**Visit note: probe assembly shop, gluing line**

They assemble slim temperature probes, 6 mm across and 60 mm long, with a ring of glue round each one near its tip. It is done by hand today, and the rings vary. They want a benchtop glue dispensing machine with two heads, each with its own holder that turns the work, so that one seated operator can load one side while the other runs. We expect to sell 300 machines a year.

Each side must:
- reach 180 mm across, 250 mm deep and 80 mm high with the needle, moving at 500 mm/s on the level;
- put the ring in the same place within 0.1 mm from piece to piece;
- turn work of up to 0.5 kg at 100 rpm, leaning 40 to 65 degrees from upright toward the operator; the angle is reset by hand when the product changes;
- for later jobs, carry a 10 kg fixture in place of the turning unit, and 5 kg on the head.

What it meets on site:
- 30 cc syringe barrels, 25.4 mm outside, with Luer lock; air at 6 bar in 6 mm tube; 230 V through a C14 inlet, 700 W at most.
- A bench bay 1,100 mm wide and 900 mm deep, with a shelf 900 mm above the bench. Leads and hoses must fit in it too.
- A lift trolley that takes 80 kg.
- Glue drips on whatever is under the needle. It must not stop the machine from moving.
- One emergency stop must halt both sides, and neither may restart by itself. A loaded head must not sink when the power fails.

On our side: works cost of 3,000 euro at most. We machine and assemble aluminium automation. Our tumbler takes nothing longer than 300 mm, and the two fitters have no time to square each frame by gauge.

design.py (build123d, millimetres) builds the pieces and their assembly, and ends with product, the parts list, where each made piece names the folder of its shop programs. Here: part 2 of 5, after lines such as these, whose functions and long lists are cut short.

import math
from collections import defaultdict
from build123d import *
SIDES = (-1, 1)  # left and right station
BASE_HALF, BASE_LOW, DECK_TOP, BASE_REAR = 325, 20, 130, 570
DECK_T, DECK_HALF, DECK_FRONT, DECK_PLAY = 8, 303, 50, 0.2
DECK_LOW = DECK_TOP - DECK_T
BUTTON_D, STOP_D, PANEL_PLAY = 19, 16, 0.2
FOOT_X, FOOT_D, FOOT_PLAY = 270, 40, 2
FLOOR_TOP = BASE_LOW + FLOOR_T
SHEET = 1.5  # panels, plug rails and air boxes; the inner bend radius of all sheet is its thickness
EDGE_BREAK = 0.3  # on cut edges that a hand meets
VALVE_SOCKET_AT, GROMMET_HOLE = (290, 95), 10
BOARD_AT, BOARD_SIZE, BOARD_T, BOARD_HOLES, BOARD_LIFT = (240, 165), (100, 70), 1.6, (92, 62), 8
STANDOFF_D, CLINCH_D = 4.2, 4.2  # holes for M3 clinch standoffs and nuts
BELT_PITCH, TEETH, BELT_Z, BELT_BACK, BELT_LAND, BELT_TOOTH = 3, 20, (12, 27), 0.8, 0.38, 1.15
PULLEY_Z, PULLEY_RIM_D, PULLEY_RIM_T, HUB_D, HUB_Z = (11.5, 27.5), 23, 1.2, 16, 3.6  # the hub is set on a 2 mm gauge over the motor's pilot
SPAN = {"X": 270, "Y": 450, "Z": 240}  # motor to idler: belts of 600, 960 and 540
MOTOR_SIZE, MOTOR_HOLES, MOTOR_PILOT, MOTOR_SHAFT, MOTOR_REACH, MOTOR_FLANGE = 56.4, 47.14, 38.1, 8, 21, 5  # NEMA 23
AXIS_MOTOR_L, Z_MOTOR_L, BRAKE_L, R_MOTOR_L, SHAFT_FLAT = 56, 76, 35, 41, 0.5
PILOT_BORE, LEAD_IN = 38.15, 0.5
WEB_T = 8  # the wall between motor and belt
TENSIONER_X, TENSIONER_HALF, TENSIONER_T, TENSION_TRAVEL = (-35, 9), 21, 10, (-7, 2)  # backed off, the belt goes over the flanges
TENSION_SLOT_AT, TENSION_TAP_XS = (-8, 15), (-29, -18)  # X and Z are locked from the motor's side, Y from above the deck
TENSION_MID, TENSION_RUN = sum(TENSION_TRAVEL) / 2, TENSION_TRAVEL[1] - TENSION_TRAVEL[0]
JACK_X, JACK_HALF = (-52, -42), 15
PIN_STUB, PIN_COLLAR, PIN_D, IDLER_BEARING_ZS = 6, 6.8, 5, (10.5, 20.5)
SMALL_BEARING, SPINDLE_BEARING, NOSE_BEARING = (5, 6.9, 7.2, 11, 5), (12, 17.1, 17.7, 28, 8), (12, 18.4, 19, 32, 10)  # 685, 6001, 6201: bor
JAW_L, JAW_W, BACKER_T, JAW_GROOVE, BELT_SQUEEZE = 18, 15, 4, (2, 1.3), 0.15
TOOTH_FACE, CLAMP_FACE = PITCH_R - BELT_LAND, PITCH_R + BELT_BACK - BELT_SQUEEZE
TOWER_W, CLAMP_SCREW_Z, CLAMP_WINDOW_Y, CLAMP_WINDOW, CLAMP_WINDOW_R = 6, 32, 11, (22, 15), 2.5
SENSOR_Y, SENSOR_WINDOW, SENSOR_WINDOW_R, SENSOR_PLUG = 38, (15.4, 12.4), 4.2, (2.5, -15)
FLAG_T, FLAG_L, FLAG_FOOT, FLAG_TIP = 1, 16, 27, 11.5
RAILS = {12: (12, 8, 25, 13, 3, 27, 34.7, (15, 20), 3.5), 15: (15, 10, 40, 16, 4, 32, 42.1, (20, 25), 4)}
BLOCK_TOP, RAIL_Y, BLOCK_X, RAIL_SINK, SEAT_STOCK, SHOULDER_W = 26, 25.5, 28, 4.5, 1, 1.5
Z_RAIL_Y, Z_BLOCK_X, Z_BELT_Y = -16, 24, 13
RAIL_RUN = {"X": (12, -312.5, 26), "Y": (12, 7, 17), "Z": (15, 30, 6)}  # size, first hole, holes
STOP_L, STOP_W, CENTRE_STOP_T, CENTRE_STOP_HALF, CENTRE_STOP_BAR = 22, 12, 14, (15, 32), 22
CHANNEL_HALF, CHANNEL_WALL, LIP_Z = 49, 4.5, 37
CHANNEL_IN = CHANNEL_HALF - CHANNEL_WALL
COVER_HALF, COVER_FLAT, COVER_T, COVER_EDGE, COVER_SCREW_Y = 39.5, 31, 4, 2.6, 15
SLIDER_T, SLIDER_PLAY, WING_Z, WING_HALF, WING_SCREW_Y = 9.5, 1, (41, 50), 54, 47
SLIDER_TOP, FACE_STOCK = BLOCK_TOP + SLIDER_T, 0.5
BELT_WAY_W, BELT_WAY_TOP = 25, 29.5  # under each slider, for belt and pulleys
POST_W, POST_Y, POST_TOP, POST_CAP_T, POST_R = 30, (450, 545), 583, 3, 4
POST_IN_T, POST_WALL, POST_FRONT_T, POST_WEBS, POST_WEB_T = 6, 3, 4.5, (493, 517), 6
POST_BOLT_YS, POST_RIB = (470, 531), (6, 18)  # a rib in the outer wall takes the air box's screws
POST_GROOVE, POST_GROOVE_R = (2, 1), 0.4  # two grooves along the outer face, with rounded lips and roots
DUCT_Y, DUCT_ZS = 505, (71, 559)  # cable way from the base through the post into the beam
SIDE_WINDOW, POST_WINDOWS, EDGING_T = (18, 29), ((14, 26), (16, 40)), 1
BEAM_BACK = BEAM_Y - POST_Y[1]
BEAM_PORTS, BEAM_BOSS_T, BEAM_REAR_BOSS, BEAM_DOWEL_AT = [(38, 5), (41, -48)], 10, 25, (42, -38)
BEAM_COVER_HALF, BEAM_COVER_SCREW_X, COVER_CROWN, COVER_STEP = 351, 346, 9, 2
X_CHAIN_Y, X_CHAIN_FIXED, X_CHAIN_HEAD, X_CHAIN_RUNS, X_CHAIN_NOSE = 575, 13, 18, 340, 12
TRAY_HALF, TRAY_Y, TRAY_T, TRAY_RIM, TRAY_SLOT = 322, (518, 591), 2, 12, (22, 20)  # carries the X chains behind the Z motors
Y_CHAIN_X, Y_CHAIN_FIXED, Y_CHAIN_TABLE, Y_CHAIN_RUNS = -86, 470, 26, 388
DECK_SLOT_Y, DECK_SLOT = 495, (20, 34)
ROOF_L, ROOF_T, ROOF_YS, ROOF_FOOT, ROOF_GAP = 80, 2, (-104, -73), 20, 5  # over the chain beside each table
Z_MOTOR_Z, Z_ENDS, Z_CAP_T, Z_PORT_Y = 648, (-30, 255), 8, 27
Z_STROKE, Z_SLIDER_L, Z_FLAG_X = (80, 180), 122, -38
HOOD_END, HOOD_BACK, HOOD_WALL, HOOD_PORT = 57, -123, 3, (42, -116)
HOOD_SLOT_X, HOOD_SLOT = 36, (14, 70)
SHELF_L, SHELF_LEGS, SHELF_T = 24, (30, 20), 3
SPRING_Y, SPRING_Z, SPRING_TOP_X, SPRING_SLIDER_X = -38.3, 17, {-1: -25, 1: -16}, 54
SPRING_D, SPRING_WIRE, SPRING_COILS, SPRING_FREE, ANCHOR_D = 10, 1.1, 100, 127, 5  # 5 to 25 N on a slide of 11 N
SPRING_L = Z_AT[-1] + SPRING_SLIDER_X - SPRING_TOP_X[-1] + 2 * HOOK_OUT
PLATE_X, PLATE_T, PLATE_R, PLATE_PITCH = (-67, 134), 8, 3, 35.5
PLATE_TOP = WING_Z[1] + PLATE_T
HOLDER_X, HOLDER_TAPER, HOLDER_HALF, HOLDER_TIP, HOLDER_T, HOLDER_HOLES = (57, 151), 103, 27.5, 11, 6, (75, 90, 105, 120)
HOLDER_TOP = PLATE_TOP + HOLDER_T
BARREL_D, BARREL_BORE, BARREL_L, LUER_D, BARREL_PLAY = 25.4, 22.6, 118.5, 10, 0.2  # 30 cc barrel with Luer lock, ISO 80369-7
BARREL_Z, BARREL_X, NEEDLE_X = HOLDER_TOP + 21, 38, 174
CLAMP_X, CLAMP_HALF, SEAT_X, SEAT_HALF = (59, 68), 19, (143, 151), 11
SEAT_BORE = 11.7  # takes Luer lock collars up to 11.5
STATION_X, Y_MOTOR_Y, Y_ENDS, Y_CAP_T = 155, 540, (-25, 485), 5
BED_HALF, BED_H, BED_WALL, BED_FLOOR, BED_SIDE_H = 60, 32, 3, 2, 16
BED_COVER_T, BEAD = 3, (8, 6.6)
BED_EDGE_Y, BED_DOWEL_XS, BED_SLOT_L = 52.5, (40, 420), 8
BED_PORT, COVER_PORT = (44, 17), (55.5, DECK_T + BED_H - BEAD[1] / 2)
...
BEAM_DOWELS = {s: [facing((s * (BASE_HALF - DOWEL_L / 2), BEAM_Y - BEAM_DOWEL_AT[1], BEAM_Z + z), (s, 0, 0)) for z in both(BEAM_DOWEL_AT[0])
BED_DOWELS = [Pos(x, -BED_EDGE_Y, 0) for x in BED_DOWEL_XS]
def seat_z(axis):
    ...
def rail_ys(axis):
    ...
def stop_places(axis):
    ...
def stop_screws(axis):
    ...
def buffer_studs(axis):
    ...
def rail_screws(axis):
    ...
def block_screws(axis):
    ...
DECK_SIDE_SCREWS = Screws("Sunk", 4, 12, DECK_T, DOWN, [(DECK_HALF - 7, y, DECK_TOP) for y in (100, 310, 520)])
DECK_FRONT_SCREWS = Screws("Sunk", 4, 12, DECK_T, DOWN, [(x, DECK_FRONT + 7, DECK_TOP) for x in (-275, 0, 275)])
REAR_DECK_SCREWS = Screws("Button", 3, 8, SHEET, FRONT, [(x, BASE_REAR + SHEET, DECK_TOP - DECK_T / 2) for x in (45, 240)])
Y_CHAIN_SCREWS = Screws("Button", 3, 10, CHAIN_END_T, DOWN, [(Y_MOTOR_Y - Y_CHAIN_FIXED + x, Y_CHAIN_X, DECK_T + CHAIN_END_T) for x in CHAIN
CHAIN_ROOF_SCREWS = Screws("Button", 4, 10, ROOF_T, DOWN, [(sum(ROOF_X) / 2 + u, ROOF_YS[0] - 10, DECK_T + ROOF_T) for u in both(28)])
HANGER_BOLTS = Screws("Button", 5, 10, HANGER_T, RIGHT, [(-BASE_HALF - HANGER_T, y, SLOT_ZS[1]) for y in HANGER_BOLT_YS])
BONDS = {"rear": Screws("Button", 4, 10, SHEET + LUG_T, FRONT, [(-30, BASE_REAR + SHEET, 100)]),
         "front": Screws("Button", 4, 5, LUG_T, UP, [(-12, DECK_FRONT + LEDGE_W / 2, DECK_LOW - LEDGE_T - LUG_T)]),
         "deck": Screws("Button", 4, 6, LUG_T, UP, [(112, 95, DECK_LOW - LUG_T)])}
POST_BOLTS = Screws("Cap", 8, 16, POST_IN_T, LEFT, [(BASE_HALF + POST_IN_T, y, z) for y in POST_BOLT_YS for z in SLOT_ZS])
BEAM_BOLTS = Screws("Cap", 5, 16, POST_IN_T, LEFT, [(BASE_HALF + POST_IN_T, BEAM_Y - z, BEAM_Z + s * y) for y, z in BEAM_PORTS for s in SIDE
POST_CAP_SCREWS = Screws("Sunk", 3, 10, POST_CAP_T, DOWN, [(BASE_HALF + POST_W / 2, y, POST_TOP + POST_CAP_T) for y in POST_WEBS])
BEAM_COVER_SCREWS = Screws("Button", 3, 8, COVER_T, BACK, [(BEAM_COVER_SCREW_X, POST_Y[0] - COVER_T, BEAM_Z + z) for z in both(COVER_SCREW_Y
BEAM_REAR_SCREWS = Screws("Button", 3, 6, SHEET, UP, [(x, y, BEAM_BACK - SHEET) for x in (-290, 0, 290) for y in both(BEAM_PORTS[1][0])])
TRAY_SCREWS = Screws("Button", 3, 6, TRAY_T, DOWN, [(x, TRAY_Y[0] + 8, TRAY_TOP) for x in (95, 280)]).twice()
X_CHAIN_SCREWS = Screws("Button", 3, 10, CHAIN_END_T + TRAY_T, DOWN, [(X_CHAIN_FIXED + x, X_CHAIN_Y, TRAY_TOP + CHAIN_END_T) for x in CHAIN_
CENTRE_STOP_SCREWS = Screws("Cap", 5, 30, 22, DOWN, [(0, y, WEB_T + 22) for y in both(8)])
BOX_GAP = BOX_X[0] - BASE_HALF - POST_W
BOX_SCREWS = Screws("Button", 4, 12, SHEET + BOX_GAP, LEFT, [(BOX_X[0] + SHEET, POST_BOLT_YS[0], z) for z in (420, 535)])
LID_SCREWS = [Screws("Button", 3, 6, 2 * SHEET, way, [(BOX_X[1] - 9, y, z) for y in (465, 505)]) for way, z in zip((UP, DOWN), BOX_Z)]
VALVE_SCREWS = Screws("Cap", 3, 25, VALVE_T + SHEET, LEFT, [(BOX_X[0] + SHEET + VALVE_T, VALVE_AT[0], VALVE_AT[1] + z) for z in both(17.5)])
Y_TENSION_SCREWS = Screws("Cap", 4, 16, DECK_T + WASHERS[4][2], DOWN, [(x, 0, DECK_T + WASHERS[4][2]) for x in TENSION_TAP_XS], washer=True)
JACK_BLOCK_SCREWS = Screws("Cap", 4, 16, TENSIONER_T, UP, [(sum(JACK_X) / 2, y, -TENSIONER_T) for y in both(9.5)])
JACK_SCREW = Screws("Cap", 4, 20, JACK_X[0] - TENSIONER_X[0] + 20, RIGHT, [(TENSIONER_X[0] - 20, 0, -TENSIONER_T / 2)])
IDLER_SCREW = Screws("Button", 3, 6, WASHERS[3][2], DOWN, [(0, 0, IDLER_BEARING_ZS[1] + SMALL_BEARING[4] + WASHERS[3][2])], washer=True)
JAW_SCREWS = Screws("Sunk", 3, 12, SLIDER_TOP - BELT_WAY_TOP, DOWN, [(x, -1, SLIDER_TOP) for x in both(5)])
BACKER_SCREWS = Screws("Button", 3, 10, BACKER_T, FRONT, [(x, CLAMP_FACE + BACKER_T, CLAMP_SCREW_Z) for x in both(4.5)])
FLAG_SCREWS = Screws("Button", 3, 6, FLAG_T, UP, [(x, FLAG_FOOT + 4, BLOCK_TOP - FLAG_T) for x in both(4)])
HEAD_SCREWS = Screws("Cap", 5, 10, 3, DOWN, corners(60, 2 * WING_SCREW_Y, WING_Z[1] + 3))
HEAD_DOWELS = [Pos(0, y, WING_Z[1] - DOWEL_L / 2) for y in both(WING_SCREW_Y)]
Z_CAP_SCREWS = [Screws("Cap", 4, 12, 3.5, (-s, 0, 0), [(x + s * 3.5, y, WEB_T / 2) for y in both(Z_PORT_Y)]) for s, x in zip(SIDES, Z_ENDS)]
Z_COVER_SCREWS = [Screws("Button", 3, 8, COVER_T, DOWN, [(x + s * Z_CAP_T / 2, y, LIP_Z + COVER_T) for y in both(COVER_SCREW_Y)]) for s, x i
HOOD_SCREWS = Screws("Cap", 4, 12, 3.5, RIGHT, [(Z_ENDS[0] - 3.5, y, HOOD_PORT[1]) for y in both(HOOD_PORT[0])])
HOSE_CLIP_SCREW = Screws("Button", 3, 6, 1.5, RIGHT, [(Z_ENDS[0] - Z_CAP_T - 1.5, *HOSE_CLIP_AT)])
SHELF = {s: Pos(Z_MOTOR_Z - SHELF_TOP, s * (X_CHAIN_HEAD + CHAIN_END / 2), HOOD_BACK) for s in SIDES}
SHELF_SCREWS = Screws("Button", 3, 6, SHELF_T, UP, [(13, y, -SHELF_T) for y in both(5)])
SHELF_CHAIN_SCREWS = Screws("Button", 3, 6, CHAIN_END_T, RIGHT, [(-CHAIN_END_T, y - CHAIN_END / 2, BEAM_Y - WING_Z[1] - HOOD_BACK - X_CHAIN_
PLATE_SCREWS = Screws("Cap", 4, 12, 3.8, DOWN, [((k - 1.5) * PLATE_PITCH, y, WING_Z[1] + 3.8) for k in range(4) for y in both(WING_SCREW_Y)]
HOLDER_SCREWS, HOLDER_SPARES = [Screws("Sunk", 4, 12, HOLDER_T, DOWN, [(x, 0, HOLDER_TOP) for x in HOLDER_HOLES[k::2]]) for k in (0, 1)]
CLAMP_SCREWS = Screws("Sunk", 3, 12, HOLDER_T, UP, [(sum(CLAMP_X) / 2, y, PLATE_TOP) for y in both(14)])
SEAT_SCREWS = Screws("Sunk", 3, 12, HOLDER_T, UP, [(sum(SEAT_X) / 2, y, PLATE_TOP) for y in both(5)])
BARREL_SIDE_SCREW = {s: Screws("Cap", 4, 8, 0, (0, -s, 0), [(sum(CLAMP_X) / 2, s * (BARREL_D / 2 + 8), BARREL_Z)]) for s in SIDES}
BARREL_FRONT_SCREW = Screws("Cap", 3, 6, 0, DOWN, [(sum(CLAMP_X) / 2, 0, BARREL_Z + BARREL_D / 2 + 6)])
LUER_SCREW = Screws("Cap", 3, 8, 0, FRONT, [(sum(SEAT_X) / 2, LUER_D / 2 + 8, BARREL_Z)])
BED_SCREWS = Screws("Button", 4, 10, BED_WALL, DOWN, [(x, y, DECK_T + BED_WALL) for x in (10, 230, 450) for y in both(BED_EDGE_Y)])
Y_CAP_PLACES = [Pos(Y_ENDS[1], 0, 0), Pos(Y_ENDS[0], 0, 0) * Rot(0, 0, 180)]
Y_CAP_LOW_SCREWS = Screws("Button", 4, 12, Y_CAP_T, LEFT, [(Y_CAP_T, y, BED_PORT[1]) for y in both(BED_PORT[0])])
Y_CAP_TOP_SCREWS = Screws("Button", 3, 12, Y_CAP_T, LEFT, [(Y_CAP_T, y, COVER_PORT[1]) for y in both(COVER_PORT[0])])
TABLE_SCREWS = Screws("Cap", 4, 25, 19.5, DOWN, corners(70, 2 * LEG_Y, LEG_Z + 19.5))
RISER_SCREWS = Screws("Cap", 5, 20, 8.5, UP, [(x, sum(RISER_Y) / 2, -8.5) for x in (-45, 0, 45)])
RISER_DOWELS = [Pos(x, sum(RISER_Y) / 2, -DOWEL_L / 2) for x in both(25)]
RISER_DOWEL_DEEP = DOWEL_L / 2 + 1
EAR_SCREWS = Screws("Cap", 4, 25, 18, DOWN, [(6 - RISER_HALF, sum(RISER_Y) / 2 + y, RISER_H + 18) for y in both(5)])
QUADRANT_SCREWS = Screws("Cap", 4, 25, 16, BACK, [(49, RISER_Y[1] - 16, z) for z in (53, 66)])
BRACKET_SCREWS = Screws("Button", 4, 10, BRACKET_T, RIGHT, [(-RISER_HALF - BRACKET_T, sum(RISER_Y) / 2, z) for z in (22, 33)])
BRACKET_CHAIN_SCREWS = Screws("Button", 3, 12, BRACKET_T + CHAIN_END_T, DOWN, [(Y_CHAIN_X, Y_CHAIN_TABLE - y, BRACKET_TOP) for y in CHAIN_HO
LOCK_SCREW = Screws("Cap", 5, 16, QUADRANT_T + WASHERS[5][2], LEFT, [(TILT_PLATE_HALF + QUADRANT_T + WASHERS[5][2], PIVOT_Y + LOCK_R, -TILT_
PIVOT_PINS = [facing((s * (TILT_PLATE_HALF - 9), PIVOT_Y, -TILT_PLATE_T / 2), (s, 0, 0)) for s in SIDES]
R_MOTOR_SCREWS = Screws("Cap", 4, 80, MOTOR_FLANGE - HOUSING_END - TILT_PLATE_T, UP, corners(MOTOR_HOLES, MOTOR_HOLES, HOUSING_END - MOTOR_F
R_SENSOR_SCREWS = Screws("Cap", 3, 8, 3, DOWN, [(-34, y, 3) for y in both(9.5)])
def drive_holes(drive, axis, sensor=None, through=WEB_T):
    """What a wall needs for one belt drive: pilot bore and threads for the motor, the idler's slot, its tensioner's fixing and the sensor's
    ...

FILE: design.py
def make_deck():
    half = DECK_HALF - DECK_PLAY
    with BuildPart() as deck:
        block(both(half), (DECK_FRONT + DECK_PLAY, BASE_REAR), (DECK_LOW, DECK_TOP))
        chamfer(deck.faces().filter_by(Axis.Z).edges(), EDGE_BREAK)
        for s in SIDES:
            drive_holes(Y_DRIVE[s], "Y")
        slots = [(s * STATION_X + Y_CHAIN_X, DECK_SLOT_Y) for s in SIDES]
        extrude(window(Plane.XY.offset(DECK_LOW), slots, DECK_SLOT), amount=DECK_T, mode=CUT)
        BED_SCREWS.at(*Y_DRIVE.values()).tap(DECK_T)
        with Locations(*[drive * dowel for drive in Y_DRIVE.values() for dowel in BED_DOWELS]):
            rod(DOWEL_SEAT, (0, DECK_T), CUT)
        Y_CHAIN_SCREWS.at(*Y_DRIVE.values()).tap(DECK_T)
        CHAIN_ROOF_SCREWS.at(*Y_DRIVE.values()).tap(DECK_T)
        BONDS["deck"].tap(DECK_T)
        REAR_DECK_SCREWS.twice().tap()
        DECK_SIDE_SCREWS.twice().clear()
        DECK_FRONT_SCREWS.clear()
    return deck.part


def make_relay_board():
    with BuildPart() as board:
        with BuildSketch():
            Rectangle(*BOARD_SIZE)
            with GridLocations(*BOARD_HOLES, 2, 2):
                Circle(1.6, mode=CUT)
        extrude(amount=BOARD_T)
    return board.part


def make_pendant_holder():
    """An angle on the left side's T-slot, in the plane in which the pendant leans."""
    wall = -BASE_HALF - PENDANT_AT[0]
    with BuildPart() as holder:
        block((wall - HANGER_T, wall), HANGER_S, (-66, -2 * HANGER_T))
        fold(*[(wall, s, -2 * HANGER_T) for s in HANGER_S], UP, LEFT, HANGER_T, HANGER_OUT)
        HANGER_BOLTS.at(LEANING.inverse()).clear()
        with Locations(*[polar(s, 90 - PENDANT_ROLL) for s in PENDANT_PINS]):
            rod(3, (-HANGER_T, 0), CUT)
    return holder.part


# ---------------------------------------------------------------- Gantry

def post_section():
    """Post as (x, y): three cells; the middle one is the cable duct."""
    x = (BASE_HALF + POST_IN_T, BASE_HALF + POST_W - POST_WALL)
    edges = [POST_Y[0] + POST_FRONT_T, *[y + s * POST_WEB_T / 2 for y in POST_WEBS for s in SIDES], POST_Y[1] - POST_WALL]
    with BuildSketch() as section:
        patch((BASE_HALF, BASE_HALF + POST_W), POST_Y)
        for y in zip(edges[::2], edges[1::2]):
            patch(x, y, CUT)
        with Locations((BASE_HALF + POST_W, POST_BOLT_YS[0])):
            patch((-POST_RIB[0], -1), both(POST_RIB[1] / 2))
        outer = nearest(section, *[(BASE_HALF + POST_W, y) for y in POST_Y])
        fillet([corner for corner in section.vertices() if corner not in outer], 1)
        fillet(nearest(section, *[(BASE_HALF + POST_W, y) for y in POST_Y]), POST_R)
        with Locations(*[(BASE_HALF + POST_W, y) for y in POST_WEBS]):
            patch((-POST_GROOVE[1], 0), both(POST_GROOVE[0] / 2), CUT)
        fillet(nearest(section, *[(BASE_HALF + POST_W - deep, y + aside) for y in POST_WEBS for aside in both(POST_GROOVE[0] / 2) for deep in (0, POST_GROOVE[1])]), POST_GROOVE_R)
    return section.sketch


def post(side):
    with BuildPart() as part:
        extrude(Plane.XY.offset(BASE_LOW) * post_section(), amount=POST_TOP - BASE_LOW)
        for z, size in zip(DUCT_ZS, POST_WINDOWS):
            extrude(window(Plane.YZ.offset(BASE_HALF), [(DUCT_Y, z)], size), amount=POST_IN_T, mode=CUT)
        POST_BOLTS.clear(POST_W - POST_IN_T)
        BEAM_BOLTS.clear(POST_W - POST_IN_T)
        mouths = [wire.edge() for face in part.faces().group_by(Axis.X)[-1] for wire in face.inner_wires()]
        chamfer(part.faces().sort_by(Axis.Z)[0].edges() + mouths, EDGE_BREAK)  # the sawn foot and the bolts' openings
        for pair in (SIDE_DOWELS[1], BEAM_DOWELS[1][::-1]):  # the slots take the side's rear dowel and the beam's lower one
            dowel_hole_and_slot(pair, POST_IN_T)
        POST_CAP_SCREWS.tap()
        BEAM_COVER_SCREWS.tap(POST_FRONT_T)
        BOX_SCREWS.tap(POST_RIB[0])
        if side < 0:
            mirror(about=Plane.YZ, mode=Mode.REPLACE)
    return part.part


def make_right_post():
    return post(1)


def make_left_post():
    return post(-1)


def make_post_cap():
    with BuildPart() as cap:
        extrude(window(Plane.XY, [(0, sum(POST_Y) / 2)], (POST_W, POST_Y[1] - POST_Y[0]), POST_R), amount=POST_CAP_T)
        POST_CAP_SCREWS.at(Pos(-BASE_HALF - POST_W / 2, 0, -POST_TOP)).clear()
    return cap.part


def rail_pads(axis):
    """The pads under the rails, as extruded, in the sketch being drawn."""
    reach = RAILS[RAIL_RUN[axis][0]][0] / 2 + SHOULDER_W
    for y in rail_ys(axis):
        patch((y - reach, y + reach), (WEB_T, seat_z(axis) + SEAT_STOCK))


def rail_seats(axis, x):
    """The milled seats: the first rail lies against a shoulder, the second is set from it."""
    half = RAILS[RAIL_RUN[axis][0]][0] / 2
    for k, y in enumerate(rail_ys(axis)):
        block(x, (y - half - k * SHOULDER_W, y + half + SHOULDER_W), (seat_z(axis), seat_z(axis) + SEAT_STOCK), CUT)


def channel_section(axis, back):
    """Web, two walls and the rail pads of the beam or of a Z housing, as extruded."""
    with BuildSketch() as section:
        patch(both(CHANNEL_HALF), (back or -FACE_STOCK, LIP_Z))
        fillet(section.vertices(), 1)
        patch(both(CHANNEL_IN), (WEB_T, LIP_Z), CUT)
        if back:
            patch(both(CHANNEL_IN), (back + BEAM_REAR_BOSS, 0), CUT)
            patch(both(CHANNEL_IN - 9), (back, back + BEAM_REAR_BOSS), CUT)  # leaves two bosses for screws and dowels
            for s in SIDES:
                patch((s * RAIL_Y, s * CHANNEL_HALF), (0, BEAM_BOSS_T))  # and thickens the web round the other two
        rail_pads(axis)
        with Locations(*[(y, z) for y in both(CHANNEL_HALF) for z in (12, 26)]):
            Rectangle(1.2, 1.5, mode=CUT)
    return section.sketch


def make_beam():
    with BuildPart() as beam:
        along_x(channel_section("X", BEAM_BACK), both(BASE_HALF))
        rail_seats("X", both(BASE_HALF))
        for s in SIDES:
            drive_holes(BEAM.inverse() * X_DRIVE[s], "X", through=seat_z("X") + SEAT_STOCK)
        rail_screws("X").tap()
        CENTRE_STOP_SCREWS.tap(WEB_T)
        BEAM_BOLTS.twice().at(BEAM.inverse()).tap()
        dowel_seats([BEAM.inverse() * dowel for s in SIDES for dowel in BEAM_DOWELS[s]])
        BEAM_REAR_SCREWS.tap()
        TRAY_SCREWS.at(BEAM.inverse()).tap()
    return beam.part


def make_centre_stop():
    """Stands on the beam's web and reaches over both rails, between the two carriages."""
    stem, bar = CENTRE_STOP_HALF
    with BuildPart() as stop:
        with BuildSketch() as shape:
            patch(both(stem), (WEB_T, CENTRE_STOP_BAR))
            patch(both(bar), (CENTRE_STOP_BAR, SLIDER_TOP))
            fillet(nearest(shape, *[(y, CENTRE_STOP_BAR) for y in both(stem)]), 4.5)
        along_x(shape.sketch, both(CENTRE_STOP_T / 2))
        CENTRE_STOP_SCREWS.clear(SLIDER_TOP - WEB_T - CENTRE_STOP_SCREWS.grip)
    return stop.part


def make_chain_tray():
    edge = TRAY_Y[1] - 2 * TRAY_T
    with BuildPart() as tray:
        block(both(TRAY_HALF), (TRAY_Y[0], edge), (BEAM_TOP, TRAY_TOP))
        extrude(window(Plane.XY.offset(BEAM_TOP), [(0, X_CHAIN_Y - 4)], TRAY_SLOT, 4), amount=TRAY_T, mode=CUT)
        chamfer(tray.faces().filter_by(Axis.Z).edges() - tray.edges().group_by(Axis.Y)[-1], EDGE_BREAK)
        fold(*[(x, edge, TRAY_TOP) for x in both(TRAY_HALF)], BACK, DOWN, TRAY_T, TRAY_RIM)
        chamfer(tray.edges().group_by(Axis.Z)[0], EDGE_BREAK)
        TRAY_SCREWS.clear()
        X_CHAIN_SCREWS.twice().clear()
    return tray.part


def cover_section():
    with BuildSketch() as section:
        outline((-COVER_HALF, LIP_Z), (COVER_HALF, LIP_Z), (COVER_HALF, LIP_Z + COVER_EDGE), (COVER_FLAT, LIP_Z + COVER_T),
                (-COVER_FLAT, LIP_Z + COVER_T), (-COVER_HALF, LIP_Z + COVER_EDGE))
        fillet(nearest(section, *[(y, LIP_Z + COVER_EDGE) for y in both(COVER_HALF)]), 0.8)
    return section.sketch


def cover_crown():
    """The beam cover's face ends in two arcs; the corners outside them are stepped down."""
    x, y = BEAM_COVER_HALF - COVER_CROWN, COVER_HALF + 1
    with BuildSketch(Plane.XY.offset(LIP_Z + COVER_STEP)) as crown:
        with BuildLine():
            for s in SIDES:
                ThreePointArc((s * x, -y), (s * (BEAM_COVER_HALF - 1), 0), (s * x, y))
                Line((-x, s * y), (x, s * y))
        make_face()
    return crown.sketch


def make_beam_cover():
    with BuildPart() as ends:
        block(both(BEAM_COVER_HALF), both(CHANNEL_HALF), (LIP_Z, LIP_Z + COVER_STEP))
        chamfer(ends.edges().group_by(Axis.Z)[-1], EDGE_BREAK)
        extrude(cover_crown(), amount=COVER_T - COVER_STEP, dir=UP)
        chamfer(ends.edges().group_by(Axis.Z)[-1], EDGE_BREAK)
    with BuildPart() as cover:
        along_x(cover_section(), both(BEAM_COVER_HALF))
        add(ends.part, mode=Mode.INTERSECT)
        BEAM_COVER_SCREWS.twice().at(BEAM.inverse()).clear()
    return cover.part


def make_beam_rear_cover():
    with BuildPart() as cover:
        with BuildSketch(Plane.XY.offset(BEAM_BACK)):
            RectangleRounded(2 * BASE_HALF - 1, 2 * CHANNEL_HALF, 1.5)
            with Locations(*[(s * x, 0) for s in SIDES for x in range(250, 311, 12)]):
                SlotOverall(50, 4, rotation=90, mode=CUT)  # vents over the X motors
        extrude(amount=-SHEET)
        chamfer(cover.faces().filter_by(Axis.Z).edges(), EDGE_BREAK)
        socket_cuts([BEAM.inverse() * place for place in BEAM_SOCKETS.values()], 10)
        BEAM_REAR_SCREWS.clear()
    return cover.part


def slider_section():
    """A hat, as extruded: its base lies on the blocks, and two fins reach out through the slits beside the cover to the wings."""
    top = WING_Z[1] + FACE_STOCK
    with BuildSketch() as section:
        patch(both(CHANNEL_IN - SLIDER_PLAY), (BLOCK_TOP - FACE_STOCK, WING_Z[0]))
        patch(both(WING_HALF), (WING_Z[0], top))
        patch(both(COVER_HALF + SLIDER_PLAY), (SLIDER_TOP, top), CUT)
        fillet(section.vertices(), 0.8)
    return section.sketch


def slider_blank(axis):
    """A length of the hat, faced where it lies on the blocks and on its wings, in the part being built."""
    x = both(SLIDER_L[axis] / 2)
    along_x(slider_section(), x)
    block(x, both(WING_HALF), (BLOCK_TOP, WING_Z[1]), Mode.INTERSECT)


def slider_cuts(axis, belt_y=0, flag_x=0):
    """The way for the belt, the window for its clamp, and holes for the blocks, the jaw, the home flag and the buffers."""
    block(both(SLIDER_L[axis] / 2), [belt_y + y for y in both(BELT_WAY_W / 2)], (BLOCK_TOP, BELT_WAY_TOP), CUT)
    extrude(window(Plane.XY.offset(BLOCK_TOP), [(0, belt_y + CLAMP_WINDOW_Y)], CLAMP_WINDOW, CLAMP_WINDOW_R), amount=SLIDER_T, mode=CUT)
    block_screws(axis).clear(SLIDER_T - block_screws(axis).grip)
    JAW_SCREWS.at(Pos(0, belt_y, 0)).clear()
    FLAG_SCREWS.at(Pos(flag_x, 0, 0)).tap(SLIDER_T)
    buffer_studs(axis).tap()


def make_x_carriage():
    with BuildPart() as carriage:
        slider_blank("X")
        slider_cuts("X")
        HEAD_SCREWS.tap(WING_Z[1] - WING_Z[0])
        with Locations(*[(0, y) for y in both(WING_SCREW_Y)]):
            rod(DOWEL_SEAT, (WING_Z[1] - DOWEL_L / 2, WING_Z[1]), CUT)
    return carriage.part


# ---------------------------------------------------------------- Parts of every belt drive

def jaw_grooves():
    return [(k + 0.5) * BELT_PITCH - JAW_L / 2 for k in range(JAW_L // BELT_PITCH)]


def make_belt_jaw():
    """Takes six teeth of the belt. The backer is drawn against the tower, which stands proud by the belt's back less its squeeze."""
    with BuildPart() as jaw:
        block(both(JAW_L / 2), (CLAMP_FACE - JAW_W, TOOTH_FACE), (BELT_Z[0], BELT_WAY_TOP))
        block(both(JAW_L / 2), (CLAMP_FACE - TOWER_W, CLAMP_FACE), (BELT_WAY_TOP, SLIDER_TOP))
        grooves = window(Plane.XZ.offset(-TOOTH_FACE), [(x, sum(BELT_Z) / 2) for x in jaw_grooves()], (JAW_GROOVE[0], BELT_Z[1] - BELT_Z[0] + 2 * JAW_GROOVE[0]))
        extrude(grooves, amount=JAW_GROOVE[1], mode=CUT)
        JAW_SCREWS.tap()
        BACKER_SCREWS.tap(TOWER_W)
    return jaw.part


def make_belt_backer():
    """Two screws across the belt draw it onto the jaw's tower, and so squeeze the teeth into their grooves."""
    with BuildPart() as backer:
        block(both(JAW_L / 2), (CLAMP_FACE, CLAMP_FACE + BACKER_T), (BELT_Z[0], SLIDER_TOP))
        BACKER_SCREWS.clear()
    return backer.part


def make_jack_block():
    """Its screw pushes the tensioner away from the motor."""
    with BuildPart() as jack:
        block(JACK_X, both(JACK_HALF), (-TENSIONER_T, 0))
        JACK_BLOCK_SCREWS.clear()
        JACK_SCREW.tap(JACK_X[1] - JACK_X[0])
    return jack.part


def end_stop(axis):
    """Stands on the rail's seat, beyond the rail's end."""
    screws = stop_screws(axis)
    with BuildPart() as stop:
        block(both(STOP_L / 2), both(STOP_W / 2), (seat_z(axis), SLIDER_TOP))
        screws.clear(SLIDER_TOP - seat_z(axis) - screws.grip)
    return stop.part


def make_y_stop():
    return end_stop("Y")


def make_z_stop():
    return end_stop("Z")


def make_home_flag():
    edge = SENSOR_Y - 1.5 * FLAG_T
    with BuildPart() as flag:
        block(both(FLAG_L / 2), (FLAG_FOOT, edge), (BLOCK_TOP - FLAG_T, BLOCK_TOP))
        fold(*[(x, edge, BLOCK_TOP) for x in both(FLAG_L / 2)], BACK, DOWN, FLAG_T, BLOCK_TOP - FLAG_TIP)
        FLAG_SCREWS.clear()
    return flag.part


def make_tensioner():
    with BuildPart() as plate:
        with BuildSketch() as shape:
            patch(TENSIONER_X, both(TENSIONER_HALF))
            fillet(shape.vertices(), 3)
            Circle(PIN_STUB / 2, mode=CUT)
            with Locations(*[(TENSION_SLOT_AT[0] - TENSION_MID, y) for y in both(TENSION_SLOT_AT[1])]):
                SlotCenterToCenter(TENSION_RUN, CLEAR[4], mode=CUT)
        extrude(amount=-TENSIONER_T)
        Y_TENSION_SCREWS.tap(TENSIONER_T)
    return plate.part


def idler_pin_outline():
    """Pressed into the tensioner 0.03 tight; two 685 bearings and their spacer slide onto the journal, and a screw and washer clamp them."""
    stub, low, top = PIN_STUB + 0.03, IDLER_BEARING_ZS[0], IDLER_BEARING_ZS[1] + SMALL_BEARING[4] - 0.2
    return [(stub - 1, 1 - TENSIONER_T), (stub, 1.5 - TENSIONER_T), (stub, 0), (PIN_COLLAR, 0), (PIN_COLLAR, low), (PIN_D, low), (PIN_D, top - 0.3), (PIN_D - 0.6, top)]


def make_idler_pin():
    shape = idler_pin_outline()
    with BuildPart() as pin:
        revolve(half_section((0, shape[0][1]), *shape, (0, shape[-1][1])), Axis.Z)
        IDLER_SCREW.tap()
    return pin.part

# ---------------------------------------------------------------- Head

def make_z_housing():
    with BuildPart() as housing:
        along_x(channel_section("Z", 0), Z_ENDS)
        block(Z_ENDS, both(CHANNEL_HALF), (-FACE_STOCK, 0), CUT)
        rail_seats("Z", Z_ENDS)
        drive_holes(Z_DRIVE, "Z", sensor=Pos(), through=seat_z("Z"))
        rail_screws("Z").tap(seat_z("Z"))
        stop_screws("Z").at(*stop_places("Z")).tap(seat_z("Z"))
        HEAD_SCREWS.at(CARRIAGE_IN_HEAD).clear(WEB_T - HEAD_SCREWS.grip)
        dowel_hole_and_slot([CARRIAGE_IN_HEAD * p for p in HEAD_DOWELS], WEB_T)
        with Locations(*[(x, SPRING_Y) for x in SPRING_TOP_X.values()]):
            rod(3, (0, WEB_T), CUT)  # for the spring's anchor: one hole for each head
        for screws in Z_CAP_SCREWS:
            screws.tap()
    return housing.part


def z_cap(end, back):
    x = Z_ENDS[end] - Z_CAP_T * (1 - end)
    with BuildPart() as cap:
        extrude(window(Plane.YZ.offset(x), [(0, (back + LIP_Z) / 2)], (2 * CHANNEL_HALF, LIP_Z - back), 1), amount=Z_CAP_T)
        Z_CAP_SCREWS[end].clear(Z_CAP_T - Z_CAP_SCREWS[end].grip)
        Z_COVER_SCREWS[end].tap()
        if back < -Z_CAP_T:
            HOOD_SCREWS.clear(Z_CAP_T - HOOD_SCREWS.grip)
            HOSE_CLIP_SCREW.tap(Z_CAP_T)
    return cap.part


def make_z_top_cap():
    return z_cap(0, HOOD_BACK)


def make_z_bottom_cap():
    return z_cap(1, -2)


def make_z_cover():
    with BuildPart() as cover:
        along_x(cover_section(), (Z_ENDS[0] - Z_CAP_T, Z_ENDS[1] + Z_CAP_T))
        chamfer(cover.faces().filter_by(Axis.X).edges(), EDGE_BREAK)
        for screws in Z_COVER_SCREWS:
            screws.clear()
    return cover.part


def hood_section():
    with BuildSketch() as section:
        patch(both(CHANNEL_HALF), (HOOD_BACK, 0))
        fillet(section.vertices(), 1)
        patch(both(CHANNEL_HALF - HOOD_WALL), (HOOD_BACK + HOOD_WALL, 0), CUT)
        for s in SIDES:
            patch((s * (HOOD_PORT[0] - 4), s * (CHANNEL_HALF - 1)), (HOOD_BACK + 1, HOOD_PORT[1] + 4))
    return section.sketch


def make_motor_hood():
    with BuildPart() as hood:
        along_x(hood_section(), (Z_ENDS[0], HOOD_END))
        extrude(window(Plane.XY.offset(HOOD_BACK), [(HOOD_SLOT_X, 0)], HOOD_SLOT), amount=HOOD_WALL, mode=CUT)
        HOOD_SCREWS.tap()
        SHELF_SCREWS.at(*SHELF.values()).tap(HOOD_WALL)
    return hood.part


def shelf_section():
    with BuildSketch() as section:
        patch((0, SHELF_T), (-SHELF_LEGS[0], 0))
        patch((0, SHELF_LEGS[1]), (-SHELF_T, 0))
    return section.sketch


def make_chain_shelf():
    with BuildPart() as shelf:
        extrude(Plane.XZ * shelf_section(), amount=SHELF_L / 2, both=True)
        SHELF_SCREWS.clear()
        SHELF_CHAIN_SCREWS.tap(SHELF_T)
    return shelf.part


def make_z_slider():
    with BuildPart() as slider:
        slider_blank("Z")
        slider_cuts("Z", Z_BELT_Y, Z_FLAG_X)
        PLATE_SCREWS.tap(WING_Z[1] - WING_Z[0])
        Screws("Set", 3, 4, 0, UP, [(SPRING_SLIDER_X, SPRING_Y, BLOCK_TOP)]).tap()
    return slider.part


def make_balance_spring():
    with BuildPart() as spring:
        rod(SPRING_D, (0, SPRING_L))
        rod(SPRING_D - 2 * SPRING_WIRE, (0, SPRING_L), CUT)
    return spring.part


def make_tool_plate():
    with BuildPart() as plate:
        extrude(window(Plane.XY.offset(WING_Z[1]), [(sum(PLATE_X) / 2, 0)], (PLATE_X[1] - PLATE_X[0], 2 * WING_HALF), PLATE_R), amount=PLATE_T)
        PLATE_SCREWS.clear(PLATE_T - PLATE_SCREWS.grip)
        HOLDER_SCREWS.tap(PLATE_T)
        HOLDER_SPARES.tap(PLATE_T)
    return plate.part


def make_syringe_holder():
    edge = [(HOLDER_X[0], HOLDER_HALF), (HOLDER_TAPER, HOLDER_HALF), (HOLDER_X[1], HOLDER_TIP)]
    with BuildPart() as holder:
        with BuildSketch(Plane.XY.offset(PLATE_TOP)) as shape:
            outline(*edge, *[(x, -y) for x, y in edge[::-1]])
            fillet(shape.vertices(), 2)
        extrude(amount=HOLDER_T)
        for screws in (HOLDER_SCREWS, HOLDER_SPARES, CLAMP_SCREWS, SEAT_SCREWS):
            screws.clear()
    return holder.part


def barrel_ring(x, half, bore, bevel, aside=0):
    """A block on the holder, bored for the barrel, in the part being built."""
    front = BARREL_Z + half - 1
    with BuildSketch() as shape:
        patch(both(half), (HOLDER_TOP, front))
        chamfer(nearest(shape, (-half, front), (half, front)), bevel)
        with Locations((aside, BARREL_Z)):
            Circle(bore / 2, mode=CUT)
    along_x(shape.sketch, x)
    with Locations(facing((x[0], aside, BARREL_Z), RIGHT)):
        Cone(bore / 2 + LEAD_IN, bore / 2, LEAD_IN, align=ON_BASE, mode=CUT)


def make_barrel_clamp():
    with BuildPart() as clamp:
        barrel_ring(CLAMP_X, CLAMP_HALF, BARREL_D + BARREL_PLAY, 8)
        CLAMP_SCREWS.tap()
        for screw in (*BARREL_SIDE_SCREW.values(), BARREL_FRONT_SCREW):
            screw.tap(screw.length + 1)
    return clamp.part


def make_barrel_seat():
    """The bore lies toward the screw, which so holds the usual collar on the barrel's axis."""
    with BuildPart() as seat:
        barrel_ring(SEAT_X, SEAT_HALF, SEAT_BORE, 4, (SEAT_BORE - LUER_D) / 2)
        SEAT_SCREWS.tap()
        LUER_SCREW.tap(LUER_SCREW.length + 1)
    return seat.part


# ---------------------------------------------------------------- Y module

def bed_section():
    with BuildSketch() as section:
        patch(both(BED_HALF), (DECK_T, DECK_T + BED_SIDE_H))
        fillet(section.vertices(), 0.8)
        patch(both(BED_HALF - BED_WALL), (DECK_T + BED_WALL, DECK_T + BED_SIDE_H), CUT)
        patch(both(RAIL_Y), (DECK_T + BED_FLOOR, DECK_T + BED_WALL), CUT)
        rail_pads("Y")
        for y in both(BED_PORT[0]):
            patch((y - 4, y + 4), (DECK_T, BED_PORT[1]))
            with Locations((y, BED_PORT[1])):
                Circle(4)
                Circle((4 - PITCH[4]) / 2, mode=CUT)
    return section.sketch


def make_y_bed():
    floor = Plane.XY.offset(DECK_T)
    with BuildPart() as bed:
        along_x(bed_section(), Y_ENDS)
        rail_seats("Y", Y_ENDS)
        for x, more in ((0, 0), (SPAN["Y"] + TENSION_MID, 22)):  # the idler's window also takes its two screws
            extrude(window(floor, [(x - more / 2, 0)], (PULLEY_RIM_D + 3 + TENSION_RUN + more, PULLEY_RIM_D + 3)), amount=BED_FLOOR, mode=CUT)
        extrude(window(floor, [(HOME_X["Y"], SENSOR_Y)], SENSOR_WINDOW, SENSOR_WINDOW_R), amount=BED_PORT[1] + 4 - DECK_T, mode=CUT)
        for screws in (rail_screws("Y"), stop_screws("Y").at(*stop_places("Y"))):
            screws.tap(seat_z("Y") - DECK_T)
        with Locations(BED_DOWELS[0]):
            rod(DOWEL_D, (DECK_T, DECK_T + BED_WALL), CUT)
        extrude(window(floor, [(BED_DOWEL_XS[1], -BED_EDGE_Y)], (BED_SLOT_L, DOWEL_D)), amount=BED_WALL, mode=CUT)  # the second dowel only clocks the bed
        BED_SCREWS.clear()
        Y_CAP_LOW_SCREWS.at(*Y_CAP_PLACES).tap()
    return bed.part


def y_cover_section():
    top = DECK_T + BED_H
    with BuildSketch() as section:
        patch(both(BED_HALF), (top - BEAD[1], top))
        patch(both(BED_HALF - BEAD[0]), (top - BEAD[1], top - BED_COVER_T), CUT)
        fillet(section.vertices(), 1)
    return section.sketch


def make_y_cover():
    with BuildPart() as cover:
        along_x(y_cover_section(), Y_ENDS)
        Y_CAP_TOP_SCREWS.at(*Y_CAP_PLACES).tap()
    return cover.part


def make_y_cap():
    with BuildPart() as cap:
        extrude(window(Plane.YZ, [(0, DECK_T + BED_H / 2)], (2 * BED_HALF, BED_H), 1), amount=Y_CAP_T)
        Y_CAP_LOW_SCREWS.clear()
        Y_CAP_TOP_SCREWS.clear()
    return cap.part


def make_chain_roof():
    """Keeps glue off the chain beside a table. It stands outside the chain and is open toward the table."""
    (wall, edge), low, top = ROOF_YS, DECK_T + 2 * ROOF_T, ROOF_TOP - 2 * ROOF_T
    with BuildPart() as roof:
        block(ROOF_X, (wall, wall + ROOF_T), (low, top))
        fold(*[(x, wall, top) for x in ROOF_X], UP, BACK, ROOF_T, edge - wall)
        fold(*[(x, wall + ROOF_T, low) for x in ROOF_X], DOWN, FRONT, ROOF_T, ROOF_FOOT)
        CHAIN_ROOF_SCREWS.clear()
    return roof.part


def make_saddle():
    with BuildPart() as saddle:
        block(both(SADDLE_L / 2), both(TABLE_HALF), (BLOCK_TOP, LEG_Z))
        block(both(SADDLE_L / 2), both(SADDLE_MIDDLE), (LEG_Z, SLIDER_TOP))
        slider_cuts("Y")
        TABLE_SCREWS.tap(SADDLE_T)
    return saddle.part


def make_table_leg():
    with BuildPart() as leg:
        block(both(SADDLE_L / 2), both(LEG_W / 2), (LEG_Z, LEG_Z + LEG_H))
        TABLE_SCREWS.at(Pos(0, LEG_Y, 0)).clear()
    return leg.part


def motor_well():
    return window(Plane.XY, [(0, MOTOR_WELL_Y)], MOTOR_WELL, 7)


def make_table():
    with BuildPart() as table:
        extrude(window(Plane.XY, [(0, TABLE_L / 2)], (2 * TABLE_HALF, TABLE_L), 1), amount=-TABLE_T)
        extrude(motor_well(), amount=-MOTOR_WELL_DEEP, mode=CUT)
        TABLE_SCREWS.at(UNIT_ON_SADDLE.inverse()).clear(TABLE_T + LEG_H - TABLE_SCREWS.grip)
        RISER_SCREWS.clear(TABLE_T - RISER_SCREWS.grip)
        with Locations(*RISER_DOWELS):
            rod(DOWEL_SEAT, (0, DOWEL_L / 2), CUT)
    return table.part


# ---------------------------------------------------------------- Rotary unit

def pivot_bore(side):
    with Locations(facing((side * (TILT_PLATE_HALF + EAR_PLAY), *PIVOT), (side, 0, 0))):
        rod(PIVOT_BORE, (0, RISER_HALF - TILT_PLATE_HALF - EAR_PLAY), CUT)


def make_riser():
    """The upright of the rotary unit; its right ear is part of it."""
    ear = TILT_PLATE_HALF + EAR_PLAY
    with BuildPart() as riser:
        with BuildSketch(Plane.XZ.offset(-RISER_Y[1])):
            outline((-RISER_HALF, 0), (RISER_HALF, 0), (RISER_HALF, EAR_TOP), (ear, EAR_TOP), (ear, RISER_H), (-RISER_HALF, RISER_H))
        extrude(amount=RISER_Y[1] - RISER_Y[0])
        pivot_bore(1)
        QUADRANT_SCREWS.clear(RISER_Y[1] - RISER_Y[0] - QUADRANT_SCREWS.grip)
        for screws in (RISER_SCREWS, EAR_SCREWS, BRACKET_SCREWS):
            screws.tap()
        dowel_hole_and_slot(RISER_DOWELS, RISER_DOWEL_DEEP)
    return riser.part


def make_pivot_ear():
    """The left ear comes off, so that the spindle plate goes in on its pins."""
    with BuildPart() as ear:
        block((-RISER_HALF, -TILT_PLATE_HALF - EAR_PLAY), RISER_Y, (RISER_H, EAR_TOP))
        with Locations(facing((-TILT_PLATE_HALF - EAR_PLAY, *PIVOT), LEFT)):
            rod(PIVOT_BORE, (0, 8), CUT)
        EAR_SCREWS.clear(EAR_TOP - RISER_H - EAR_SCREWS.grip)
    return ear.part


def make_quadrant():
    """The lock screw clamps the spindle plate to it anywhere along the curved slot."""
    rim, (low, high) = LOCK_R + QUADRANT_RIM, (TILT_RANGE[0] - 9, TILT_RANGE[1] + 10)
    neck, heel = (RISER_Y[1], EAR_TOP + 6), polar(LOCK_R - QUADRANT_RIM, high, PIVOT)
    with BuildPart() as quadrant:
        with BuildSketch(Plane.YZ.offset(TILT_PLATE_HALF)) as shape:
            with BuildLine():
                Polyline(polar(rim, high, PIVOT), heel, neck, (RISER_Y[1], QUADRANT_FOOT_Z[0]), (RISER_Y[1] + 20, QUADRANT_FOOT_Z[0]), polar(rim, low, PIVOT))
                CenterArc(PIVOT, rim, low, high - low)
            make_face()
            fillet(nearest(shape, neck), 8)
            fillet(nearest(shape, heel, polar(rim, high, PIVOT), polar(rim, low, PIVOT)), 3)
            SlotArc(lock_arc(), CLEAR[5], mode=CUT)
        extrude(amount=QUADRANT_FOOT)
        block((TILT_PLATE_HALF + QUADRANT_T, RISER_HALF), (0, TABLE_L), (QUADRANT_FOOT_Z[1], PIVOT[1] + rim), CUT)
        QUADRANT_SCREWS.tap()
    return quadrant.part


def lock_arc():
    return Edge.make_three_point_arc(*[polar(LOCK_R, a, PIVOT) for a in (TILT_RANGE[0], sum(TILT_RANGE) / 2, TILT_RANGE[1])])


def make_spindle_plate():
    with BuildPart() as plate:
        extrude(window(Plane.XY, [(0, sum(TILT_PLATE_Y) / 2)], (2 * TILT_PLATE_HALF, TILT_PLATE_Y[1] - TILT_PLATE_Y[0]), 1), amount=-TILT_PLATE_T)
        pilot_bore((-TILT_PLATE_T, 0))
        R_MOTOR_SCREWS.tap(TILT_PLATE_T)
        R_SENSOR_SCREWS.tap()
        LOCK_SCREW.tap()
        with Locations(*PIVOT_PINS):
            rod(DOWEL_SEAT, (0, PIVOT_L), CUT)
    return plate.part


def make_spindle_housing():
    """The nose bearing lies between a shoulder and the circlip; the rear one floats, and a wave washer behind it preloads both. The coupling takes up the 0.05 by which the motor's pilot may lie off."""
    nose, rear, step, shoulder = NOSE_BEARING[3], SPINDLE_BEARING[3], NOSE_SEAT - NOSE_FLOAT, SPINDLE_REAR - WAVE_H
    with BuildPart() as housing:
        extrude(window(Plane.XY.offset(HOUSING_END), [(0, 0)], (HOUSING_SIZE, HOUSING_SIZE), HOUSING_R), amount=-HOUSING_END - TILT_PLATE_T)
        revolve(half_section((0, -TILT_PLATE_T), (SPIGOT_D, -TILT_PLATE_T), (SPIGOT_D, 0), (0, 0)), Axis.Z)
        revolve(half_section((0, 0), (nose + 2 * LEAD_IN, 0), (nose, -LEAD_IN), (nose, step), (rear + 2 * LEAD_IN, step), (rear, step - LEAD_IN), (rear, shoulder),
                             (HOUSING_NECK, shoulder), (HOUSING_NECK, shoulder - 4), (HOUSING_ROOM, shoulder - 4), (HOUSING_ROOM, HOUSING_END), (0, HOUSING_END)), Axis.Z, mode=CUT)
        rod(CIRCLIP_D, (CIRCLIP_TOP - CIRCLIP_GROOVE, CIRCLIP_TOP), CUT)
        pilot_bore((HOUSING_END, HOUSING_END + 2))
        R_MOTOR_SCREWS.clear()
        with Locations(*[Rot(0, 0, turn) * facing((0, 0, COUPLING_SCREW_ZS[1]), RIGHT) for turn in FLAT_TURN.values()]):
            rod(6.5, (0, HOUSING_SIZE / 2), CUT)  # lets a key reach the coupling
    return housing.part


def spindle_outline():
    """From the coupling's end: M12 x 1 for the locknut, the j5 journal for a 6001 and a 6201 bearing, the collar, the chuck's nose."""
    journal, nose = SPINDLE_BEARING[0], NOSE_D - SLIP
    return [(MOTOR_SHAFT - 1, SPINDLE_END), (MOTOR_SHAFT, SPINDLE_END + LEAD_IN), (MOTOR_SHAFT, SPINDLE_STEP), (journal - 1.6, SPINDLE_STEP), (journal, SPINDLE_STEP + 0.8),
            (journal, SPINDLE_FRONT), (SPINDLE_COLLAR, SPINDLE_FRONT), (SPINDLE_COLLAR, NOSE_Z[0]), (nose, NOSE_Z[0]), (nose, NOSE_Z[1] - LEAD_IN), (nose - 1, NOSE_Z[1])]


def make_spindle():
    with BuildPart() as spindle:
        revolve(half_section((0, SPINDLE_END), *spindle_outline(), (0, NOSE_Z[1])), Axis.Z)
        block((NOSE_FLAT, NOSE_D), both(NOSE_D), NOSE_Z, CUT)
        block((MOTOR_SHAFT / 2 - SHAFT_FLAT, NOSE_D), both(NOSE_D), (SPINDLE_END, SPINDLE_STEP), CUT)
    return spindle.part


INNER_SPACER = (SPINDLE_BEARING[0] + 0.1, SPINDLE_COLLAR)


def ring(bore, outside, length):
    with BuildPart() as part:
        rod(outside, (0, length))
        rod(bore, (0, length), CUT)
    return part.part


def make_inner_spacer():
    return ring(*INNER_SPACER, SPACER_L)


def make_spindle_flag():
    """Keyed by the flat of the spindle's nose; its finger passes through the home sensor."""
    with BuildSketch() as hole:
        Circle(NOSE_D / 2 + 0.1)
        patch((NOSE_FLAT + 0.1, NOSE_D), both(NOSE_D), CUT)
    with BuildPart() as flag:
        with BuildSketch(Plane.XY.offset(NOSE_Z[0])):
            Circle(CHUCK_NECK / 2 - 2)
            with Locations(Rot(0, 0, R_FLAG_TURN)):
                patch((0, R_FLAG_R), both(R_FLAG_W / 2))
            add(hole.sketch, mode=CUT)
        extrude(amount=FLAG_T)
    return flag.part


def chuck_outline():
    low, top = CHUCK_Z
    return [(CHUCK_NECK - 1, low), (CHUCK_NECK, low + 0.5), (CHUCK_NECK, CHUCK_STEP - 1.5), (CHUCK_D, CHUCK_STEP), (CHUCK_D, top - 1), (CHUCK_D - 2, top)]


CHUCK_GROOVE = (33, 2.2)  # for O-ring 33 x 2


def make_chuck():
    low, top = CHUCK_Z
    with BuildPart() as chuck:
        revolve(half_section((NOSE_D + 1, low), *chuck_outline(), (NOSE_D + 1, top), (NOSE_D, top - LEAD_IN), (NOSE_D, low + LEAD_IN)), Axis.Z)
        with Locations((0, 0, CHUCK_RING_Z - CHUCK_GROOVE[1] / 2)):
            add(ring(CHUCK_GROOVE[0], CHUCK_D + 1, CHUCK_GROOVE[1]), mode=CUT)
        with Locations(facing((0, 0, CHUCK_SCREW_Z), RIGHT)):
            rod(4, (0, CHUCK_D), CUT)
    return chuck.part


def nest_outline():
    return [(NEST_STEM - 1, NEST_Z[0]), (NEST_STEM, NEST_Z[0] + LEAD_IN), (NEST_STEM, CHUCK_Z[1]), (NEST_D, CHUCK_Z[1]), (NEST_D, NEST_Z[1] - 1), (NEST_D - 2, NEST_Z[1])]


def make_nest():
    """Pressed into the chuck, and changed with it for each kind of work. The work is pushed in by hand through two O-rings to the bore's floor."""
    with BuildPart() as nest:
        revolve(half_section((NEST_VENT, NEST_Z[0]), *nest_outline(), (NEST_BORE + 1, NEST_Z[1]), (NEST_BORE, NEST_Z[1] - LEAD_IN), (NEST_BORE, WORK_Z[0]), (NEST_VENT, WORK_Z[0])), Axis.Z)
        with Locations(*[(0, 0, z) for z in GRIP_ZS]):
            rod(GRIP_GROOVE[0], both(GRIP_GROOVE[1] / 2), CUT)
        with Locations((0, 0, NEST_NECK_Z[0])):
            add(ring(NEST_NECK, NEST_D + 1, NEST_NECK_Z[1] - NEST_NECK_Z[0]), mode=CUT)
    return nest.part


def make_chain_bracket():
    edge = -RISER_HALF - 2 * BRACKET_T
    with BuildPart() as bracket:
        block((BRACKET_OUT, edge), BRACKET_Y, (BRACKET_TOP - BRACKET_T, BRACKET_TOP))
        fold(*[(edge, y, BRACKET_TOP) for y in BRACKET_Y], RIGHT, DOWN, BRACKET_T, BRACKET_TOP - BRACKET_LOW)
        BRACKET_SCREWS.clear()
        BRACKET_CHAIN_SCREWS.clear()
    return bracket.part


# ---------------------------------------------------------------- Air boxes

def air_box(side):
    """Front, top, bottom and the wall toward the post; only the right one takes the supply's tee."""
    x, z, deep = (BOX_X[0] + 2 * SHEET, BOX_X[1]), (BOX_Z[0] + 2 * SHEET, BOX_Z[1] - 2 * SHEET), BOX_Y[1] - BOX_Y[0]
    with BuildPart() as box:
        block(x, (BOX_Y[0], BOX_Y[0] + SHEET), z)
        fold(*[(x[0], BOX_Y[0], h) for h in z], LEFT, BACK, SHEET, deep)
        for h, out in zip(z, (DOWN, UP)):
            fold(*[(u, BOX_Y[0], h) for u in x], out, BACK, SHEET, deep)
        for h, d in ((ADJUSTER_Z, ADJUSTER_D), (GAUGE_Z, GAUGE_D), (REGULATOR_Z, REGULATOR_D)):
            with Locations(facing((BOX_MID, BOX_Y[0], h), BACK)):
                rod(d + PANEL_PLAY, (0, SHEET), CUT)
        ports = [(OUTLET_AT, BOX_Z[1] - SHEET, BULKHEAD_D + PANEL_PLAY), (BOX_GROMMET_AT, BOX_Z[0], GROMMET_HOLE)]
        for at, h, d in ports + [(TEE_AT, BOX_Z[0], BULKHEAD_D + PANEL_PLAY)] * (side > 0):
            with Locations(at):
                rod(d, (h, h + SHEET), CUT)
        for screws in (BOX_SCREWS, *LID_SCREWS):
            screws.clear()
        VALVE_SCREWS.clinch(CLINCH_D, VALVE_T, SHEET)
        if side < 0:
            mirror(about=Plane.YZ, mode=Mode.REPLACE)
    return box.part


def make_right_air_box():
    return air_box(1)


def make_left_air_box():
    return air_box(-1)


def make_box_spacer():
    """Gives the air box a wide seat on the post."""
    y, z = BOX_SPACER
    with BuildPart() as spacer:
        extrude(window(Plane.YZ, [(sum(y) / 2, sum(z) / 2)], (y[1] - y[0], z[1] - z[0]), 3), amount=BOX_GAP)
        BOX_SCREWS.at(Pos(BOX_GAP - BOX_X[0], 0, 0)).clear()
    return spacer.part


LID = Pos(0, 0, sum(BOX_Z) / 2)


def make_air_box_lid():
    """Outer wall and back; turned over, it fits the other box."""
    y, half = (BOX_Y[0] + 2 * SHEET + 0.2, BOX_Y[1] - 2 * SHEET), (BOX_Z[1] - BOX_Z[0]) / 2 - 3 * SHEET
    with BuildPart() as lid:
        block((BOX_X[1] - SHEET, BOX_X[1]), y, both(half))
        fold(*[(BOX_X[1], y[1], z) for z in both(half)], BACK, LEFT, SHEET, BOX_X[1] - BOX_X[0] - SHEET - 0.5)
        for s in SIDES:
            fold(*[(BOX_X[1], v, s * half) for v in y], (0, 0, s), LEFT, SHEET, LID_RIM)
        with Locations(*[facing((BOX_MID, BOX_Y[1], z), FRONT) for z in both(sum(BOX_Z) / 2 - REGULATOR_Z)]):
            rod(GROMMET_HOLE, (0, SHEET), CUT)  # vents; the left box takes its air through the lower one
        for screws in LID_SCREWS:
            screws.at(LID.inverse()).clinch(CLINCH_D, SHEET, SHEET)
    return lid.part


# ---------------------------------------------------------------- Bought parts, to their catalogue sizes

def turned(*points):
    with BuildPart() as part:
        revolve(half_section(*points), Axis.Z)
    return part.part


def prism(flats, z, sides=6, mode=Mode.ADD):
    """A hexagon, or another even polygon, in the part being built."""
    with BuildSketch(Plane.XY.offset(z[0])) as shape:
        RegularPolygon(flats / 2, sides, major_radius=False)
    extrude(shape.sketch, amount=z[1] - z[0], mode=mode)


def stub(at, way, d=10, length=7):
    """A push-in port or a lead's outlet, in the part being built."""
    with Locations(facing(at, way)):
        rod(d, (0, length))


def make_screw(name):
    head, size = name.split(" screw M")
    d, length = map(int, size.split("x"))
    key = {3: 2.5, 4: 3, 5: 4, 6: 5, 8: 6}[d] if head == "Cap" else {3: 2, 4: 2.5, 5: 3}[d] - 0.5 * (head == "Set")
    rim = {3: 5.5, 4: 7, 5: 8.5, 6: 10, 8: 13}[d]
    tops = {"Cap": [(d, 0), (rim, 0), (rim, 0.9 * d), (0.9 * rim, d)], "Set": [(d, 0)], "Sunk": [(d, -0.62 * d), (2.24 * d, 0)],
            "Button": [(d, 0), (1.9 * d, 0), (1.9 * d, 0.08 * d), (1.6 * d, 0.3 * d), (0.9 * d, 0.55 * d)]}[head]
    top = tops[-1][1]
    with BuildPart() as screw:
        revolve(half_section((0, -length), (0.77 * d, -length), (d, 0.12 * d - length), *tops, (0, top)), Axis.Z)
        prism(key, (top - 0.42 * d, top), mode=CUT)
    return screw.part


def make_dowel(length):
    return turned((0, 0), (DOWEL_D - 1.2, 0), (DOWEL_D, 0.6), (DOWEL_D, length - 0.6), (DOWEL_D - 1.2, length), (0, length))


def make_nut(d, flats, high, sides=6):
    with BuildPart() as nut:
        prism(flats, (0, high), sides)
        rod(d, (0, high), CUT)
    return nut.part


def make_lock_nut(d, flats, high):
    with BuildPart() as nut:
        prism(flats, (0, 0.8 * d))
        rod(0.9 * flats, (0, high))  # holds the nylon ring
        rod(d, (0, high), CUT)
    return nut.part


def make_stud(d, length):
    return turned((0, 0), (d, 0), (d, length - 0.12 * d), (0.77 * d, length), (0, length))


def make_clinch_nut():
    return turned((3, -0.9), (CLINCH_D, -0.9), (CLINCH_D, 0), (6.3, 0), (6.3, 1.5), (3, 1.5))


def make_bearing_nut():
    """Its narrow face bears on the inner ring only."""
    bore = SPINDLE_BEARING[0]
    with BuildPart() as nut:
        revolve(half_section((bore, 0), (LOCKNUT_D, 0), (LOCKNUT_D, LOCKNUT_H - 1.4), (SPINDLE_COLLAR, LOCKNUT_H), (bore, LOCKNUT_H)), Axis.Z)
        with PolarLocations(LOCKNUT_D / 2, 4):
            block(both(2), both(1.5), (0, LOCKNUT_H), CUT)
    return nut.part


def make_slot_nut(d):
    with BuildPart() as nut:
        block(both(11), both(6.75), (-6.4, 0))
        block(both(11), both(3.9), (0, 1.2))
        rod(d, (-6.4, 1.2), CUT)
    return nut.part


def make_foot():
    return turned((0, -2), (FOOT_D, -2), (FOOT_D, -8), (FOOT_D - 5, 2 - FLOOR_TOP), (FOOT_D - 9, -FLOOR_TOP), (0, -FLOOR_TOP))


def make_foot_stud():
    return turned((0, -2), (FOOT_D, -2), (FOOT_D, 0), (8, 0), (8, 23), (0, 23))


def make_grommet():
    return turned((7, -1.5), (12, -1.5), (13, 0), (GROMMET_HOLE, 0), (GROMMET_HOLE, SHEET), (13, SHEET), (12, SHEET + 1.5), (7, SHEET + 1.5))
